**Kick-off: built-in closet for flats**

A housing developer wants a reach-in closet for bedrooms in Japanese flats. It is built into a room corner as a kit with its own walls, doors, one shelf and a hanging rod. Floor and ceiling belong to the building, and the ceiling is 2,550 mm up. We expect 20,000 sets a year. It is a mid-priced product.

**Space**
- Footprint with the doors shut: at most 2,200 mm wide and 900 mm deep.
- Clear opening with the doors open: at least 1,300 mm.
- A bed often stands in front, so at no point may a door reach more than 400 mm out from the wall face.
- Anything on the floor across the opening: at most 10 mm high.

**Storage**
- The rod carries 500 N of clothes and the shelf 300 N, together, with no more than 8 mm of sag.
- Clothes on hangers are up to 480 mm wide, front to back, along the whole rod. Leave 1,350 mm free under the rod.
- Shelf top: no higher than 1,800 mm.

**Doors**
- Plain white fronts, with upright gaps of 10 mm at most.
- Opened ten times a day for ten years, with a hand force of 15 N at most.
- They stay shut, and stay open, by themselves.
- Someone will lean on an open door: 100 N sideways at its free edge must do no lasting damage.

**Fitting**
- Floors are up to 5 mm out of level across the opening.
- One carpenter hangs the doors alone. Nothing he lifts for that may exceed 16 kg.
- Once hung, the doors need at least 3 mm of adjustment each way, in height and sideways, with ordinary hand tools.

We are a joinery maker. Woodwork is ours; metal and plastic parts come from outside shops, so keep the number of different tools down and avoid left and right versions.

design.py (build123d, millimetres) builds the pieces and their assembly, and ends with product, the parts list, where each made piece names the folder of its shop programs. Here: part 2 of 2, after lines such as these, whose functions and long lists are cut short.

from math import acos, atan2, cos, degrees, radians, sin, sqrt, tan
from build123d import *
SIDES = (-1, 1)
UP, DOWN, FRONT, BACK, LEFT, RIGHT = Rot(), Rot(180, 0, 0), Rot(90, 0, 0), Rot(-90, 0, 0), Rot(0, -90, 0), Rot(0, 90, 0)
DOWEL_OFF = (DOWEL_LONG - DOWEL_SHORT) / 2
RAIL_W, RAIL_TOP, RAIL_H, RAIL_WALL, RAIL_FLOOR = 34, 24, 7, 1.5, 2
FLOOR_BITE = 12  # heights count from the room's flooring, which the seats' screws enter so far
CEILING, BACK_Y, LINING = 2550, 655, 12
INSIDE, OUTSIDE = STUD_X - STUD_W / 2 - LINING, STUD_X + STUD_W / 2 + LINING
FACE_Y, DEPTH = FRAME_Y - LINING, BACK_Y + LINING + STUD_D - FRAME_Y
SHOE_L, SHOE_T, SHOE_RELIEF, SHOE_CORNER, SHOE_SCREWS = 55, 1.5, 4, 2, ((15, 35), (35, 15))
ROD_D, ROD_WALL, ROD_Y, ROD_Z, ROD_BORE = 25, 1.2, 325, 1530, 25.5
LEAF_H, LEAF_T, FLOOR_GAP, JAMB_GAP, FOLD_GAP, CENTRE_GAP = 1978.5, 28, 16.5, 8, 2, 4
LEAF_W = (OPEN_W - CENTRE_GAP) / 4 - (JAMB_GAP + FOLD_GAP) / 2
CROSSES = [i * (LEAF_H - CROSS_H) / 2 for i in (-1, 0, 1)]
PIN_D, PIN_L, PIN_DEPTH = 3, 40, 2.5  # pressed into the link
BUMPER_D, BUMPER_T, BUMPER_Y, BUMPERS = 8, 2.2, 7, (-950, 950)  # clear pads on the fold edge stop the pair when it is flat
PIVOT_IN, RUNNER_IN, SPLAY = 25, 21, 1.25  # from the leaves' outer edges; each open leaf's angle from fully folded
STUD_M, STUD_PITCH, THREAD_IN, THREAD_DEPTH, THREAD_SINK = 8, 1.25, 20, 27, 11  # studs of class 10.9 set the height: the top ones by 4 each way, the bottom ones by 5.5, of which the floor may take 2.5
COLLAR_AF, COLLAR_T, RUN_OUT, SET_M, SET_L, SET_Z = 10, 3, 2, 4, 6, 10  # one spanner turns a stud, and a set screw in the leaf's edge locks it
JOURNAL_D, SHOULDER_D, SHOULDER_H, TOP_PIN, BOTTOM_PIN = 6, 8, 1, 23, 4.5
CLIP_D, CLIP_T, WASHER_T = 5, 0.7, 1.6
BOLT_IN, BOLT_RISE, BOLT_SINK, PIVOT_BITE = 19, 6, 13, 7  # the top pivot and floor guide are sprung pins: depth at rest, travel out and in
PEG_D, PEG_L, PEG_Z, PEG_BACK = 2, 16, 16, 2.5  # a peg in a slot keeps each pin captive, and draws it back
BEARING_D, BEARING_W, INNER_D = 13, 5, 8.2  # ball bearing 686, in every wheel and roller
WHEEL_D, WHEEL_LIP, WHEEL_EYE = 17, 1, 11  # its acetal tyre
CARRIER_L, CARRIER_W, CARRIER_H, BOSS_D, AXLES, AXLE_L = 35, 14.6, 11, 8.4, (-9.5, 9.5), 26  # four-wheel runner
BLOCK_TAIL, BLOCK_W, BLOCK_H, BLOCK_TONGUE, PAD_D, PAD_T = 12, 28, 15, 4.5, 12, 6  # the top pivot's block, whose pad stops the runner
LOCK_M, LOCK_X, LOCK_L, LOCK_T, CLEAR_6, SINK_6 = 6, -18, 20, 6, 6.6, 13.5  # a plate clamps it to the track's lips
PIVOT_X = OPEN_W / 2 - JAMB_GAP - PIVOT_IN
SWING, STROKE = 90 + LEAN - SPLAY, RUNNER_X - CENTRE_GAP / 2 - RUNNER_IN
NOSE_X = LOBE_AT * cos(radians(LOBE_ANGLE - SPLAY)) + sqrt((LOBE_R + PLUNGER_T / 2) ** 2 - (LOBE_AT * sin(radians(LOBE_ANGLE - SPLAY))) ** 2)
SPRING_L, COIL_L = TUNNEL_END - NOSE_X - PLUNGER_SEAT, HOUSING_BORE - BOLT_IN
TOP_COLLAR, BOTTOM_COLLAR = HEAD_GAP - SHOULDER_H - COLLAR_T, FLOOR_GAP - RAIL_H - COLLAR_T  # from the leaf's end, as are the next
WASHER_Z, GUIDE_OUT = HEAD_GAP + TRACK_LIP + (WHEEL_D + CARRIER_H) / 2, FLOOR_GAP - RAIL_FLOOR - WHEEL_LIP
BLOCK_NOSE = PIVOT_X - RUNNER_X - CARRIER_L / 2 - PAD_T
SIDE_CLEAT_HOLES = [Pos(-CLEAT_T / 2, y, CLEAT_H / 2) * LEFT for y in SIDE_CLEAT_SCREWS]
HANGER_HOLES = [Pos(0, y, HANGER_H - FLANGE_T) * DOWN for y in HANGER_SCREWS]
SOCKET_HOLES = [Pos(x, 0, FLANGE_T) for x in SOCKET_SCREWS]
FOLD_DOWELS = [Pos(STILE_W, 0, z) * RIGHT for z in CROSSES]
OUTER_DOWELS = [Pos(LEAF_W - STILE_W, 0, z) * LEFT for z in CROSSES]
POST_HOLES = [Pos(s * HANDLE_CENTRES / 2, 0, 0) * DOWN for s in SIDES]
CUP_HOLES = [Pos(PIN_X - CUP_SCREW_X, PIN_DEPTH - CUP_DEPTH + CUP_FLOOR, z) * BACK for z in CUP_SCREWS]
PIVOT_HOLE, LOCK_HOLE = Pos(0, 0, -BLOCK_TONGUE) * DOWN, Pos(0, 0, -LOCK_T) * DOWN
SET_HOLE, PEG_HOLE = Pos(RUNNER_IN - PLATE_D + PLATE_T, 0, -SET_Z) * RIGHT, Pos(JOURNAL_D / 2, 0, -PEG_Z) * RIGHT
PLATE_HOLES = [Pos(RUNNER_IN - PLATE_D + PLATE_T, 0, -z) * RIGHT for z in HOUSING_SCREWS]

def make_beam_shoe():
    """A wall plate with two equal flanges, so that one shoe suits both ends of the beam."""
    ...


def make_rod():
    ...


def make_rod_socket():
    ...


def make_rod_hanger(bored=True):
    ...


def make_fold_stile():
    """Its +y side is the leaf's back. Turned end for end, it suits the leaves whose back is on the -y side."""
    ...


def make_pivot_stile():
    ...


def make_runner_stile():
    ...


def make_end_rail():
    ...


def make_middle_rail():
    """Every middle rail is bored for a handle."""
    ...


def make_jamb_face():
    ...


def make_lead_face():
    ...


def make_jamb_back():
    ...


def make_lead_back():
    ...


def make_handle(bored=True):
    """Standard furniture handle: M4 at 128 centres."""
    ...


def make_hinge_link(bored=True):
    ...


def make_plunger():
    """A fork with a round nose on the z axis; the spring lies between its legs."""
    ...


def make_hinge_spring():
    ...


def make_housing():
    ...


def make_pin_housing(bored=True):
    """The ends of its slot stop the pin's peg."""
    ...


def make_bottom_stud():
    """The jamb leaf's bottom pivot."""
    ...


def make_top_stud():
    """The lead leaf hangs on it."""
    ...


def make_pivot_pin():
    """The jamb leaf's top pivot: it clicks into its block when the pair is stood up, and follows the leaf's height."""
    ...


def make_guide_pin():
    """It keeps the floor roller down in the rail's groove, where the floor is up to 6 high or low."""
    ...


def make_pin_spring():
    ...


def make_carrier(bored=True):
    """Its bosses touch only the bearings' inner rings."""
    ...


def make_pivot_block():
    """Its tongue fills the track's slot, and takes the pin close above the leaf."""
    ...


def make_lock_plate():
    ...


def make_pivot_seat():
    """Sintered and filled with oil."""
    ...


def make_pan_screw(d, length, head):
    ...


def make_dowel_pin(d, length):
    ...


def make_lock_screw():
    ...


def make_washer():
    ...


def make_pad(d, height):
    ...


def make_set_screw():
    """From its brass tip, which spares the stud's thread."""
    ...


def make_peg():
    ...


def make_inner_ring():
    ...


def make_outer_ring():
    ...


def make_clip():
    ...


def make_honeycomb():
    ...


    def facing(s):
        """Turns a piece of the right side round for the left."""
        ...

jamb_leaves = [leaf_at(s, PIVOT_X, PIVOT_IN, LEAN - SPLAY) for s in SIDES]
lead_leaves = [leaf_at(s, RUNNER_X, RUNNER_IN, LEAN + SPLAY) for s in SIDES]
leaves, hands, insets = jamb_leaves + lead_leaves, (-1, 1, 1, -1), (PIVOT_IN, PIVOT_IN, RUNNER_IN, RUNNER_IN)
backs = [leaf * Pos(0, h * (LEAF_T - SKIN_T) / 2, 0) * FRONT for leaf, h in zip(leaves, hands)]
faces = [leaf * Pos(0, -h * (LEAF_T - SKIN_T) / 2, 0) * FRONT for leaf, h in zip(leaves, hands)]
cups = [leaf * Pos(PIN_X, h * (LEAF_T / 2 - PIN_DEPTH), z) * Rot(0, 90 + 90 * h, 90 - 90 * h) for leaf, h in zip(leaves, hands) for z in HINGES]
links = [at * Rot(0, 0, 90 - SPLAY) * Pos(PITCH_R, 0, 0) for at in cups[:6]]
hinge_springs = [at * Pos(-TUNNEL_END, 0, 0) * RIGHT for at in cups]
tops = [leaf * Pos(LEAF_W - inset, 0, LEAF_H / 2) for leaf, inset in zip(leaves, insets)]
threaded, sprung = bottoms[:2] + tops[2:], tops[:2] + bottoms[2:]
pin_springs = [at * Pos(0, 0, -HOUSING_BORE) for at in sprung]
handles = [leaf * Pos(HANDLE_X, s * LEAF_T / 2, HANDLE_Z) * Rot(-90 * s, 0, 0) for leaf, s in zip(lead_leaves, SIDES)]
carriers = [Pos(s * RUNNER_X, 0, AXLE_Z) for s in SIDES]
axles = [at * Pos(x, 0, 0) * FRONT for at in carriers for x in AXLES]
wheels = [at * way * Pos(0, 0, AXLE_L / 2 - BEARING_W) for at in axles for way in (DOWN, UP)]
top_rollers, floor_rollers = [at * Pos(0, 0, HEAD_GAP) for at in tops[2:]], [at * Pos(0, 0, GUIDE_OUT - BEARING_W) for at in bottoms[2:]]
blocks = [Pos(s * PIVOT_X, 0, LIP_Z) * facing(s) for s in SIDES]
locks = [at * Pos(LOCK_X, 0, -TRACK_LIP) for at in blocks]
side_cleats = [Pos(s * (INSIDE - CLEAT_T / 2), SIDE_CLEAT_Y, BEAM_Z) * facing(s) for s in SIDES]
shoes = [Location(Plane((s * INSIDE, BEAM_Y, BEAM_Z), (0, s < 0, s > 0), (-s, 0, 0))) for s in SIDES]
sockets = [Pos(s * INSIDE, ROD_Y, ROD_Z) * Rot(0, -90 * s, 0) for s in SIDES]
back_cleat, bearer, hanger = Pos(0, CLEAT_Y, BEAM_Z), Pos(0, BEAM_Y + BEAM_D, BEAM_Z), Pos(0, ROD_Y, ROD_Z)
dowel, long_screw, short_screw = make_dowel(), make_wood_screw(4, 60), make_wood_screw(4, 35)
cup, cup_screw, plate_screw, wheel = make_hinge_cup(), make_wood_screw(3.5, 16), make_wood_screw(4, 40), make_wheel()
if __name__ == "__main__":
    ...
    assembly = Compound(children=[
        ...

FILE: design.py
        *[at * hole * long_screw for at in side_cleats for hole in SIDE_CLEAT_HOLES],  # Cleat screw
        *[at * make_beam_shoe() for at in shoes],  # Beam shoe
        *[at * Pos(x, y, SHOE_T) * make_pan_screw(4.2, 38, 3.5) for at in shoes for x, y in SHOE_SCREWS],  # Shoe screw
        hanger * Pos(0, 0, (ROD_D - ROD_BORE) / 2) * make_rod(),  # Rod-1
        hanger * make_rod_hanger(),  # Rod hanger-1
        *[hanger * hole * short_screw for hole in HANGER_HOLES],  # Hanger screw
        *[at * make_rod_socket() for at in sockets],  # Rod socket
        *[at * hole * short_screw for at in sockets for hole in SOCKET_HOLES],  # Socket screw
        *[at * Rot(90 - 90 * h, 0, 0) * make_fold_stile() for at, h in zip(leaves, hands)],  # Fold stile
        *[at * make_pivot_stile() for at in jamb_leaves],  # Pivot stile
        *[at * make_runner_stile() for at in lead_leaves],  # Runner stile
        *[at * Pos(0, 0, z) * make_end_rail() for at in leaves for z in CROSSES[::2]],  # End rail
        *[at * make_middle_rail() for at in leaves],  # Middle rail
        *[at * hole * Pos(0, 0, DOWEL_OFF) * dowel for at in leaves for hole in FOLD_DOWELS + OUTER_DOWELS],  # Dowel
        *[at * Pos(LEAF_W / 2, 0, z / 2) * make_honeycomb() for at in leaves for z in CROSSES[::2]],  # Honeycomb
        *[at * make_jamb_face() for at in faces[:2]],  # Jamb face
        *[at * make_lead_face() for at in faces[2:]],  # Lead face
        *[at * make_jamb_back() for at in backs[:2]],  # Jamb back
        *[at * make_lead_back() for at in backs[2:]],  # Lead back
        *[at * Pos(0, -h * BUMPER_Y, z) * RIGHT * make_pad(BUMPER_D, BUMPER_T) for at, h in zip(jamb_leaves, hands) for z in BUMPERS],  # Fold pad
        *[at * make_handle() for at in handles],  # Handle
        *[at * hole * Pos(0, 0, LEAF_T) * make_pan_screw(4, 40, 3.1) for at in handles for hole in POST_HOLES],  # Handle screw
        *[at * cup for at in cups],  # Hinge cup
        *[at * Pos(0, 0, -PIN_L / 2) * make_dowel_pin(PIN_D, PIN_L) for at in cups],  # Hinge pin
        *[at * hole * cup_screw for at in cups for hole in CUP_HOLES],  # Cup screw
        *[at * make_hinge_link() for at in links],  # Hinge link
        *[at * Pos(-NOSE_X, 0, 0) * make_plunger() for at in cups],  # Plunger
        *[at * make_hinge_spring() for at in hinge_springs],  # Hinge spring
        *[at * make_housing() for at in threaded],  # Housing
        *[at * make_pin_housing() for at in sprung],  # Pin housing

        *[at * hole * plate_screw for at in threaded + sprung for hole in PLATE_HOLES],  # Housing screw
        *[at * Pos(STUD_M / 2, 0, -SET_Z) * RIGHT * make_set_screw() for at in threaded],  # Set screw
        *[at * make_bottom_stud() for at in threaded[:2]],  # Bottom stud
        *[at * make_top_stud() for at in threaded[2:]],  # Top stud
        *[at * Pos(0, 0, WASHER_Z) * make_washer() for at in threaded[2:]],  # Washer
        *[at * Pos(0, 0, WASHER_Z + WASHER_T) * make_clip() for at in threaded[2:]],  # Clip
        *[at * make_pivot_pin() for at in sprung[:2]],  # Pivot pin

        *[at * make_guide_pin() for at in sprung[2:]],  # Guide pin
        *[at * Pos(-PEG_BACK, 0, -PEG_Z) * LEFT * make_peg() for at in sprung],  # Peg
        *[at * make_pin_spring() for at in pin_springs],  # Pin spring
        *[Pos(s * PIVOT_X, 0, RAIL_FLOOR) * facing(s) * make_pivot_seat() for s in SIDES],  # Pivot seat
        *[at * make_pivot_block() for at in blocks],  # Pivot block
        *[at * make_lock_plate() for at in locks],  # Lock plate
        *[at * LOCK_HOLE * make_lock_screw() for at in locks],  # Lock screw
        *[at * Pos(-BLOCK_NOSE, 0, WHEEL_D / 2) * RIGHT * make_pad(PAD_D, PAD_T) for at in blocks],  # Stop pad
        *[at * make_carrier() for at in carriers],  # Carrier
        *[at * Pos(0, 0, -AXLE_L / 2) * make_dowel_pin(JOURNAL_D, AXLE_L) for at in axles],  # Axle
        *[at * wheel for at in wheels],  # Wheel
        *[at * wheel for at in top_rollers],  # Top roller
        *[at * wheel for at in floor_rollers],  # Floor roller
        *[at * make_inner_ring() for at in wheels + top_rollers + floor_rollers],  # Inner ring
        *[at * make_outer_ring() for at in wheels + top_rollers + floor_rollers],  # Outer ring
    ])
    assembly.move(Pos(0, 0, FLOOR_BITE))

    def point(at):
        return at.position + assembly.position

    def copies(name, *numbers):
        return [f"{name}-{n}" for n in numbers]

    def batch(name, size, i=0):
        """The i-th run of that many copies."""
        return copies(name, *range(size * i + 1, size * (i + 1) + 1))

    def made(material, finish, *names, **more):
        return {name: {"folder": name.lower().replace(" ", "_"), "material": material, "finish": finish, **more} for name in names}

    def bought(what, *names, **more):
        return {name: {"bought": what, **more} for name in names}

    def joined(how, base, *others):
        return [[other, base, how] for other in others]

    def put(names, way=(0, 0, 1), travel=100, **more):
        return {"put": [names] if isinstance(names, str) else names, "from": list(way), "travel": travel, **more}

    def lifted_in(name, lift):
        return {"put": [name], "path": [[0, 0, lift], [0, -DEPTH, 0]]}

    def both(name, size, travel=100, inward=-1):
        """The left copies, then the right ones, each from inside the closet or from outside."""
        return [put(batch(name, size, i), (inward * s, 0, 0), travel) for i, s in enumerate(SIDES)]

    def thread(male, d, pitch, start, end):
        return {"male": male, "d": d, "pitch": pitch, "from": start, "to": end}

    def tyred(tyre, k, way):
        """Presses the k-th bearing into its tyre, from that way."""
        joins.append([tyre, f"Outer ring-{k}", "press"])
        bench.append({"group": f"bearing {k}", "steps": [{"put": [tyre]}, put([f"Inner ring-{k}", f"Outer ring-{k}"], way, 10)]})
        return f"@bearing {k}"

    WHITE, WALL = "#f4f4f2 paint", "#ececee paint"
    ABOVE, BELOW, AHEAD, ASTERN = (0, 0, 1), (0, 0, -1), (0, -1, 0), (0, 1, 0)
    bodies, joints, slides, loops, couples, stops, springs, followers, joins, bench = {"closet": []}, [], [], [], [], [], [], [], [], []
    fold_stiles = batch("Fold stile", 4)

    # Leaves 1 and 2 are the left and right jamb leaves, 3 and 4 the lead leaves
    for i, (leaf, hand, fold) in enumerate(zip(leaves, hands, fold_stiles)):
        n, m, lead, along, back, out = i + 1, i % 2 + 1, i > 1, leaf.x_axis.direction, hand * leaf.y_axis.direction, sprung[i].z_axis.direction
        outer, face, rear, pin, height = [f"{name}-{m}" for name in (("Runner stile", "Lead face", "Lead back", "Guide pin", "Top stud") if lead else ("Pivot stile", "Jamb face", "Jamb back", "Pivot pin", "Bottom stud"))]
        rails, dowels, cores = [f"End rail-{2 * n - 1}", f"Middle rail-{n}", f"End rail-{2 * n}"], batch("Dowel", 6, i), batch("Honeycomb", 2, i)
        steps = [{"put": [fold]}, put(dowels[:3], along, 40), put(rails, along, 40), put(dowels[3:], along, 40), put(outer, along, 40), put(rear, back, 20), put(cores, -back, 40), put(face, -back, 20)]
        steps += [put(f"Handle-{m}", -back, 20), put(batch("Handle screw", 2, m - 1), back, 50)] if lead else [put(batch("Fold pad", 2, i), -along, 10)]
        joins += [*joined("glue", face, fold, outer, *rails, *cores), *joined("glue", rear, fold, outer, *rails, *cores), *joined("glue", fold, *dowels[:3]), *joined("glue", outer, *dowels[3:]),
                  *[[dowel, rail, "glue"] for dowel, rail in zip(dowels, 2 * rails)], [f"Peg-{n}", pin, "press"]]
        bodies[f"leaf {n}"] = [*[name for step in steps for name in step["put"]], *batch("Hinge cup", 3, i), *batch("Cup screw", 6, i), *batch("Hinge spring", 3, i), *batch("Housing screw", 2, i),
                               *batch("Housing screw", 2, i + 4), f"Housing-{n}", f"Pin housing-{n}", f"Pin spring-{n}", f"Set screw-{n}", height, *([f"Washer-{m}", f"Clip-{m}", f"Inner ring-{m + 8}"] if lead else [])]
        sliders = [(f"pin {n}", [pin, f"Peg-{n}", *([f"Inner ring-{m + 10}"] if lead else [])], f"Pin spring-{n}", pin_springs[i], COIL_L,
                    [-BOLT_RISE, GUIDE_OUT - BEARING_W if lead else BOLT_SINK], [f"Floor roller-{m}", "Floor rail-1"] if lead else [pin, f"Pivot block-{m}"]),
                   *[(f"plunger {k + 1}", [f"Plunger-{k + 1}"], f"Hinge spring-{k + 1}", hinge_springs[k], SPRING_L, [-0.2, 2], [f"Plunger-{k + 1}", f"Hinge link-{k % 6 + 1}"]) for k in range(3 * i, 3 * i + 3)]]
        for body, members, spring, seat, length, travel, touching in sliders:
            bodies[body] = members
            slides.append({"name": body, "type": "slide", "on": f"leaf {n}", "moves": body, "at": point(seat * Pos(0, 0, length)), "axis": -seat.z_axis.direction, "range": travel})
            springs.append({"copy": spring, "from": [f"leaf {n}", point(seat)], "to": [body, point(seat * Pos(0, 0, length))]})
            followers.append({"joint": body, "between": touching, "toward": -1})

        fitting = [{"put": [f"Pin housing-{n}"]}, put(f"Pin spring-{n}", out, 50), put(pin, out, 30), put(f"Peg-{n}", along, 30)]
        steps += [put(f"@sprung pin {n}", along, 40), put(batch("Housing screw", 2, i + 4), along, 60)]
        if lead:
            fitting.append(put(tyred(f"Floor roller-{m}", m + 10, ABOVE), BELOW, 10))
            on_axles = [tyred(f"Wheel-{k}", k, AHEAD if k % 2 else ASTERN) for k in range(4 * m - 3, 4 * m + 1)]
            bench.append({"group": f"runner {m}", "steps": [
                {"put": [f"Carrier-{m}"]}, put(batch("Axle", 2, m - 1), AHEAD, 30), put(on_axles[1::2], AHEAD, 15), put(on_axles[::2], ASTERN, 15), put(tyred(f"Top roller-{m}", m + 8, BELOW), BELOW, 15),
                put(height, BELOW, 30), put(f"Washer-{m}", ABOVE, 10), put(f"Clip-{m}", -along, 25), put(f"Housing-{n}", BELOW, 25), put(f"Set screw-{n}", along, 20)]})
        else:
            bench += [{"group": f"foot {n}", "steps": [{"put": [f"Housing-{n}"]}, put(height, BELOW, 25), put(f"Set screw-{n}", along, 20)]},
                      {"group": f"pivot {n}", "steps": [{"put": [f"Pivot block-{n}"]}, put(f"Stop pad-{n}", (-hand, 0, 0), 10)]}]
            steps += [put(f"@foot {n}", along, 40), put(batch("Housing screw", 2, i), along, 60)]
        bench += [{"group": f"sprung pin {n}", "steps": fitting}, {"group": f"leaf {n}", "steps": steps}]

    hang = []
    for i, (s, side) in enumerate(zip(SIDES, ("left", "right"))):
        n, jamb, lead, along, across = i + 1, f"leaf {i + 1}", f"leaf {i + 3}", -links[3 * i].y_axis.direction, links[3 * i].x_axis.direction
        bodies |= {f"{side} links": [*batch("Hinge link", 3, i), *batch("Hinge pin", 3, i), *batch("Hinge pin", 3, i + 2)], f"{side} runner": [f"Carrier-{n}", *batch("Axle", 2, i), *batch("Inner ring", 4, i)]}
        joints += [{"name": f"{side} door", "type": "hinge", "on": "closet", "moves": jamb, "at": point(tops[i]), "axis": [0, 0, -s], "range": [0, SWING], "holds_by": [f"Plunger-{3 * i + 1}", f"Hinge link-{3 * i + 1}"]},
                   {"name": f"{side} link", "type": "hinge", "on": jamb, "moves": f"{side} links", "at": point(cups[3 * i]), "axis": [0, 0, s], "range": [0, 90 - SPLAY]},
                   {"name": f"{side} fold", "type": "hinge", "on": f"{side} links", "moves": lead, "at": point(cups[3 * i + 6]), "axis": [0, 0, s], "range": [0, 90 - SPLAY]},
                   {"name": f"{side} runner", "type": "slide", "on": "closet", "moves": f"{side} runner", "at": point(carriers[i]), "axis": [-s, 0, 0], "range": [0, STROKE + 0.5]}]  # at dead centre the runner is 0.4 past its shut place
        joints += slides[4 * i:4 * i + 4] + slides[4 * i + 8:4 * i + 12]
        loops.append({"between": [lead, f"{side} runner"], "at": point(carriers[i]), "axis": [0, 0, 1]})
        couples.append({"follows": f"{side} fold", "drive": f"{side} link", "ratio": 1, "between": copies("Hinge cup", 3 * i + 7, 3 * i + 1)})
        stops += [{"joint": f"{side} door", "at": 0, "between": [f"Carrier-{n}", f"Stop pad-{n}"]},
                  {"joint": f"{side} door", "at": SWING, "between": [f"Fold pad-{2 * n}", fold_stiles[i + 2]]}]
        for name, on, k, at in (("Top roller", lead, n + 8, top_rollers[i]), ("Floor roller", f"pin {n + 2}", n + 10, floor_rollers[i])):
            body = f"{side} {name.lower()}"
            bodies[body] = [f"{name}-{n}", f"Outer ring-{k}"]
            joints.append({"name": body, "type": "hinge", "on": on, "moves": body, "at": point(at), "axis": [0, 0, 1]})
        for k in (2 * i, 2 * i + 1):
            bodies[f"wheels {k + 1}"] = [*batch("Wheel", 2, k), *batch("Outer ring", 2, k)]
            joints.append({"name": f"wheels {k + 1}", "type": "hinge", "on": f"{side} runner", "moves": f"wheels {k + 1}", "at": point(axles[k]), "axis": [0, 1, 0]})
            joins += joined("press", f"Axle-{k + 1}", f"Carrier-{n}", *batch("Inner ring", 2, k))
        joins += [[f"Stop pad-{n}", f"Pivot block-{n}", "glue"], *joined("glue", fold_stiles[i], *batch("Fold pad", 2, i)), [f"Inner ring-{n + 10}", f"Guide pin-{n}", "press"],
                  *joined("glue", f"Side board-{n}", *copies("Stud", n + 2, n + 4), f"Side skirting-{n}"),
                  *joined("glue", f"Outer board-{n}", *copies("Stud", n, n + 2, n + 4), "Ceiling board-1"),
                  *joined("glue", f"Return board-{n}", f"Stud-{n}", f"Jack stud-{n}", f"Front skirting-{n}", f"Dado rail-{n}", f"Side casing-{n}"),
                  *joined("glue", f"Jack stud-{n}", f"Inner return-{n}"), *joined("glue", "Shelf-1", f"Side cleat-{n}"), *joined("glue", "Header board-1", f"Stud-{n}")]
        for k in range(3 * i + 1, 3 * i + 4):
            joins += joined("press", f"Hinge link-{k}", *copies("Hinge pin", k, k + 6))
            bench.append({"group": f"hinge {k}", "steps": [
                {"put": [f"Hinge cup-{k}"]}, put(f"Hinge cup-{k + 6}", across, 20), *[put(f"{name}-{j + 1}", cups[j].x_axis.direction, 35) for j in (k - 1, k + 5) for name in ("Hinge spring", "Plunger")],
                put(f"Hinge link-{k}", along, 20), put(copies("Hinge pin", k, k + 6), ABOVE, 50)]})
        bench.append({"group": f"{side} pair", "steps": [
            {"put": [f"@leaf {n}"]}, put([f"@hinge {k}" for k in range(3 * i + 1, 3 * i + 4)], across, 30),
            put(batch("Cup screw", 6, i), cups[3 * i].y_axis.direction, 30), put(f"@leaf {n + 2}", across, 30),
            put(batch("Cup screw", 6, i + 2), cups[3 * i + 6].y_axis.direction, 30)]})
        bench.append({"group": f"{side} wall", "steps": [{"put": [f"Blocking-{n}"]}, put(f"Stud-{n + 4}", AHEAD), put(f"Stud-{n + 2}", ASTERN), put(batch("Nail", 2, 2 * i), AHEAD, 120),
                                                         put(batch("Nail", 2, 2 * i + 1), ASTERN, 120), put(f"Stud-{n}", AHEAD), put(batch("Nail", 3, i + 6), AHEAD, 120)]})
        # the pair is stood in its seat and its top pin clicks in, so that it stands by itself; then the runner's housing is slid into the lead leaf and screwed
        runner = [*bodies[f"{side} runner"], *bodies[f"wheels {2 * n - 1}"], *bodies[f"wheels {2 * n}"], *bodies[f"{side} top roller"],
                  f"Top stud-{n}", f"Washer-{n}", f"Clip-{n}", f"Inner ring-{n + 8}", f"Housing-{n + 2}", f"Set screw-{n + 2}"]
        hang += [{"put": [f"@{side} pair"], "path": [[0, 0, 5.5], [0, -100, 0]], "aside": {**{name: [-s * 150, 0, 0] for name in runner}, **{name: [0, 0, -BOLT_SINK] for name in bodies[f"pin {n}"]}}},
                 put(batch("Housing screw", 2, i + 2), leaves[i + 2].x_axis.direction, 60)]

    back_boards, floor_screws = ["Back board-1", "Middle board-1", "Back board-2"], batch("Floor screw", 5) + batch("Seat screw", 2)
    joins += [*[[board, stud, "glue"] for board in back_boards for stud in batch("Back stud", 4) + copies("Stud", 3, 4)],
              *joined("glue", "Lintel-1", "Header board-1", "Inner header-1"), *joined("glue", "Ceiling board-1", *batch("Stud", 6)), ["Back skirting-1", "Back board-1", "glue"], ["Head casing-1", "Header board-1", "glue"],
              *joined("glue", "Shelf-1", "Beam-1", "Bearer-1", "Back cleat-1"), *joined("glue", "Bearer-1", *batch("Shelf dowel", 4)),
              *joined("glue", "Beam-1", *batch("Shelf dowel", 2)), *joined("glue", "Back cleat-1", *batch("Shelf dowel", 2, 1))]
    bench += [
        {"group": "track", "steps": [{"put": ["Top track-1"]}, *[put(f"@{kind} {i + 1}", (s, 0, 0), 150) for i, s in enumerate(SIDES) for kind in ("runner", "pivot")],
                                     put(batch("Lock plate", 2), BELOW, 20), put(batch("Lock screw", 2), BELOW, 30)]},
        {"group": "shelf frame", "steps": [{"put": ["Bearer-1"]}, put(batch("Shelf dowel", 2), AHEAD, 30), put(batch("Shelf dowel", 2, 1), ASTERN, 30), put("Beam-1", AHEAD, 30), put("Back cleat-1", ASTERN, 30),
                                           put("Rod hanger-1", BELOW), put(batch("Hanger screw", 2), BELOW), put("Rod-1", (1, 0, 0), 1000), *both("Rod socket", 1, 30, 1)]}]
    site = [
        {"put": batch("Back stud", 4)}, *[put(name, AHEAD) for name in back_boards], put(["@left wall", "@right wall"], AHEAD),
        *both("Side board", 1), put("Back skirting-1", AHEAD, 700), *both("Side skirting", 1),
        *both("Beam shoe", 1), *both("Shoe screw", 2), lifted_in("@shelf frame", 150), put(batch("Back screw", 4), AHEAD), *both("Socket screw", 2), *both("Side cleat", 1), *both("Cleat screw", 2), lifted_in("Shelf-1", 50),
        put(batch("Jack stud", 2), AHEAD), put("Lintel-1", AHEAD), put(copies("Nail", *range(9, 14)), (-1, 0, 0), 120), put(copies("Nail", *range(14, 19)), (1, 0, 0), 120),
        put("Inner header-1", ASTERN), *both("Inner return", 1), put("Ceiling board-1", ABOVE), *both("Outer board", 1, inward=1),
        put("Head-1", AHEAD), put(batch("Jamb", 2), AHEAD), put(batch("Packer", 14), AHEAD), *both("Jamb screw", 4), put("@track", BELOW), put(batch("Track screw", 6), BELOW),
        put(batch("Return board", 2), AHEAD), put("Header board-1", AHEAD), put(batch("Side casing", 2), AHEAD), put("Head casing-1", AHEAD), put(batch("Front skirting", 2) + batch("Dado rail", 2), AHEAD),
        put("Floor rail-1", AHEAD), put(batch("Pivot seat", 2), ABOVE), put(floor_screws, ABOVE), *hang]

    product = {
        "name": "Built-in closet with bifold doors",
        "yearly": 20000,
        "pieces": {
            **made("spruce", "spruce", "Stud", "Back stud", "Jack stud", "Lintel", "Blocking", "End rail", "Middle rail"),
            **made("spruce", WHITE, "Fold stile", "Pivot stile", "Runner stile"),
            **made("plywood", "plywood", "Packer"),
            **made("MDF", WALL, "Back board", "Middle board", "Side board", "Outer board", "Ceiling board", "Header board", "Return board", "Inner header", "Inner return"),
            **made("MDF", "#e2e0d8 paint", "Back skirting", "Side skirting", "Front skirting", "Dado rail"),
            **made("MDF", WHITE, "Jamb", "Head", "Side casing", "Head casing", "Jamb face", "Lead face", "Jamb back", "Lead back"),
            **made("plywood", WHITE, "Shelf"),
            **made("pine", WHITE, "Beam", "Bearer", "Back cleat", "Side cleat"),
            **made("aluminium 6063-T6", "aluminium", "Top track", "Floor rail", "Lock plate"),
            **made("aluminium 6063-T6", "aluminium", "Pivot block", threads=[thread(False, LOCK_M, 1, [LOCK_X, 0, -BLOCK_TONGUE], [LOCK_X, 0, BLOCK_H])]),
            **made("steel DC01", WHITE, "Beam shoe"),
            **made("stainless steel 304", "stainless steel", "Rod"),
            **made("zinc", "chrome", "Rod socket", "Rod hanger", "Handle", "Hinge link"),
            **made("zinc", "zinc", "Carrier", "Pin housing"),
            **made("zinc", "zinc", "Housing", threads=[thread(False, STUD_M, STUD_PITCH, [0, 0, 0], [0, 0, -THREAD_DEPTH]), thread(False, SET_M, 0.7, SET_HOLE.position, [STUD_M / 2, 0, -SET_Z])]),
            **made("PA6-GF30", "black plastic", "Hinge cup"),
            **made("spring steel", "oiled spring steel", "Hinge spring", "Pin spring"),
            **made("sintered steel", "blackened steel", "Pivot seat"),
            **made("bolt steel 23MnB4", "zinc steel", "Pivot pin", "Guide pin"),
            **made("bolt steel 23MnB4", "zinc steel", "Top stud", threads=[thread(True, STUD_M, STUD_PITCH, [0, 0, -THREAD_IN], [0, 0, TOP_COLLAR - RUN_OUT])]),
            **made("bolt steel 23MnB4", "zinc steel", "Bottom stud", threads=[thread(True, STUD_M, STUD_PITCH, [0, 0, -THREAD_IN], [0, 0, BOTTOM_COLLAR - RUN_OUT])]),
            **made("acetal (POM)", "white plastic", "Wheel", "Top roller", "Floor roller", folder="wheel"),
            **made("acetal (POM)", "black plastic", "Plunger"),
            **bought("WOOD 4x60", "Jamb screw", "Track screw", "Back screw", "Cleat screw"),
            **bought("WOOD 4x35", "Hanger screw", "Socket screw"),
            **bought("WOOD 4x40", "Housing screw"),
            **bought("WOOD 3.5x16", "Cup screw"),
            **bought("WOOD 3x12", "Floor screw", hosted=True),  # these and the seat screws go into the room's flooring
            **bought("tapping screw 4.2 x 19, low head 8 wide and at most 2.5 high", "Seat screw", material="case-hardened steel", finish="zinc steel", grams=2.9, hosted=True),
            **bought("TAPPING 4.2x38", "Shoe screw"),
            **bought("ISO7045 M4x40", "Handle screw"),
            **bought("ISO10642 M6x20", "Lock screw"),
            **bought("ISO2338 3x40", "Hinge pin"),
            **bought("ISO2338 6x26", "Axle"),
            **bought("BEARING 686", "Inner ring", "Outer ring"),
            **bought("set screw with brass tip M4 x 6, socket 2", "Set screw", material="steel, 45H", finish="black steel", grams=0.35, threads=[thread(True, SET_M, 0.7, [0, 0, 0.9], [0, 0, SET_L])]),
            **bought("slotted spring pin ISO 8752 2 x 16, heavy duty, 2.82 kN", "Peg", material="spring steel", finish="oiled spring steel", grams=0.24),
            **bought("NYLON M6", "Washer"),
            **bought("DIN6799 5", "Clip"),
            **bought("FOOT 12x6", "Stop pad"),
            **bought("FOOT 8x2.2", "Fold pad", finish="clear"),
            **bought("nail 3.8 x 100, flat head 8.4, steel", "Nail", material="mild steel wire", finish="bright steel", grams=9),
            **bought("wood dowel 8 x 30, beech, plain", "Dowel", "Shelf dowel", material="beech", finish="beech", grams=1),
            **bought("paper honeycomb door core, 22 thick", "Honeycomb", material="card", finish="brown card", grams=190),
        },
        "bodies": bodies, "joins": joins, "joints": joints, "loops": loops, "couples": couples, "stops": stops, "springs": springs, "followers": followers,
        "order": bench + site,
        "show": [{"move": {"left door": SWING}, "seconds": 1.5}, {"move": {"right door": SWING}, "seconds": 1.5}, {"move": {"left door": 0, "right door": 0}, "seconds": 3}],
        "carries": [{"on": ["Rod-1"], "newtons": 500}, {"on": ["Shelf-1"], "newtons": 300}],
        "spec": {"work": [{"drive": "left door", "by": "hand", "out": "left runner", "travel": STROKE}], "size": [2 * OUTSIDE, None, CEILING + FLOOR_BITE],
                 "loads": [{"on": "Fold stile-3", "newtons": 100, "way": [-1, 0, 0], "at": point(lead_leaves[0])}]},
        "stands": False,
        "part_of": "room, whose floor and ceiling it is fixed to",
        "mounted": [*batch("Stud", 6), *batch("Back stud", 4), "Floor rail-1", *floor_screws],  # the studs are nailed to the room's sole and top plates, which are left out
    }
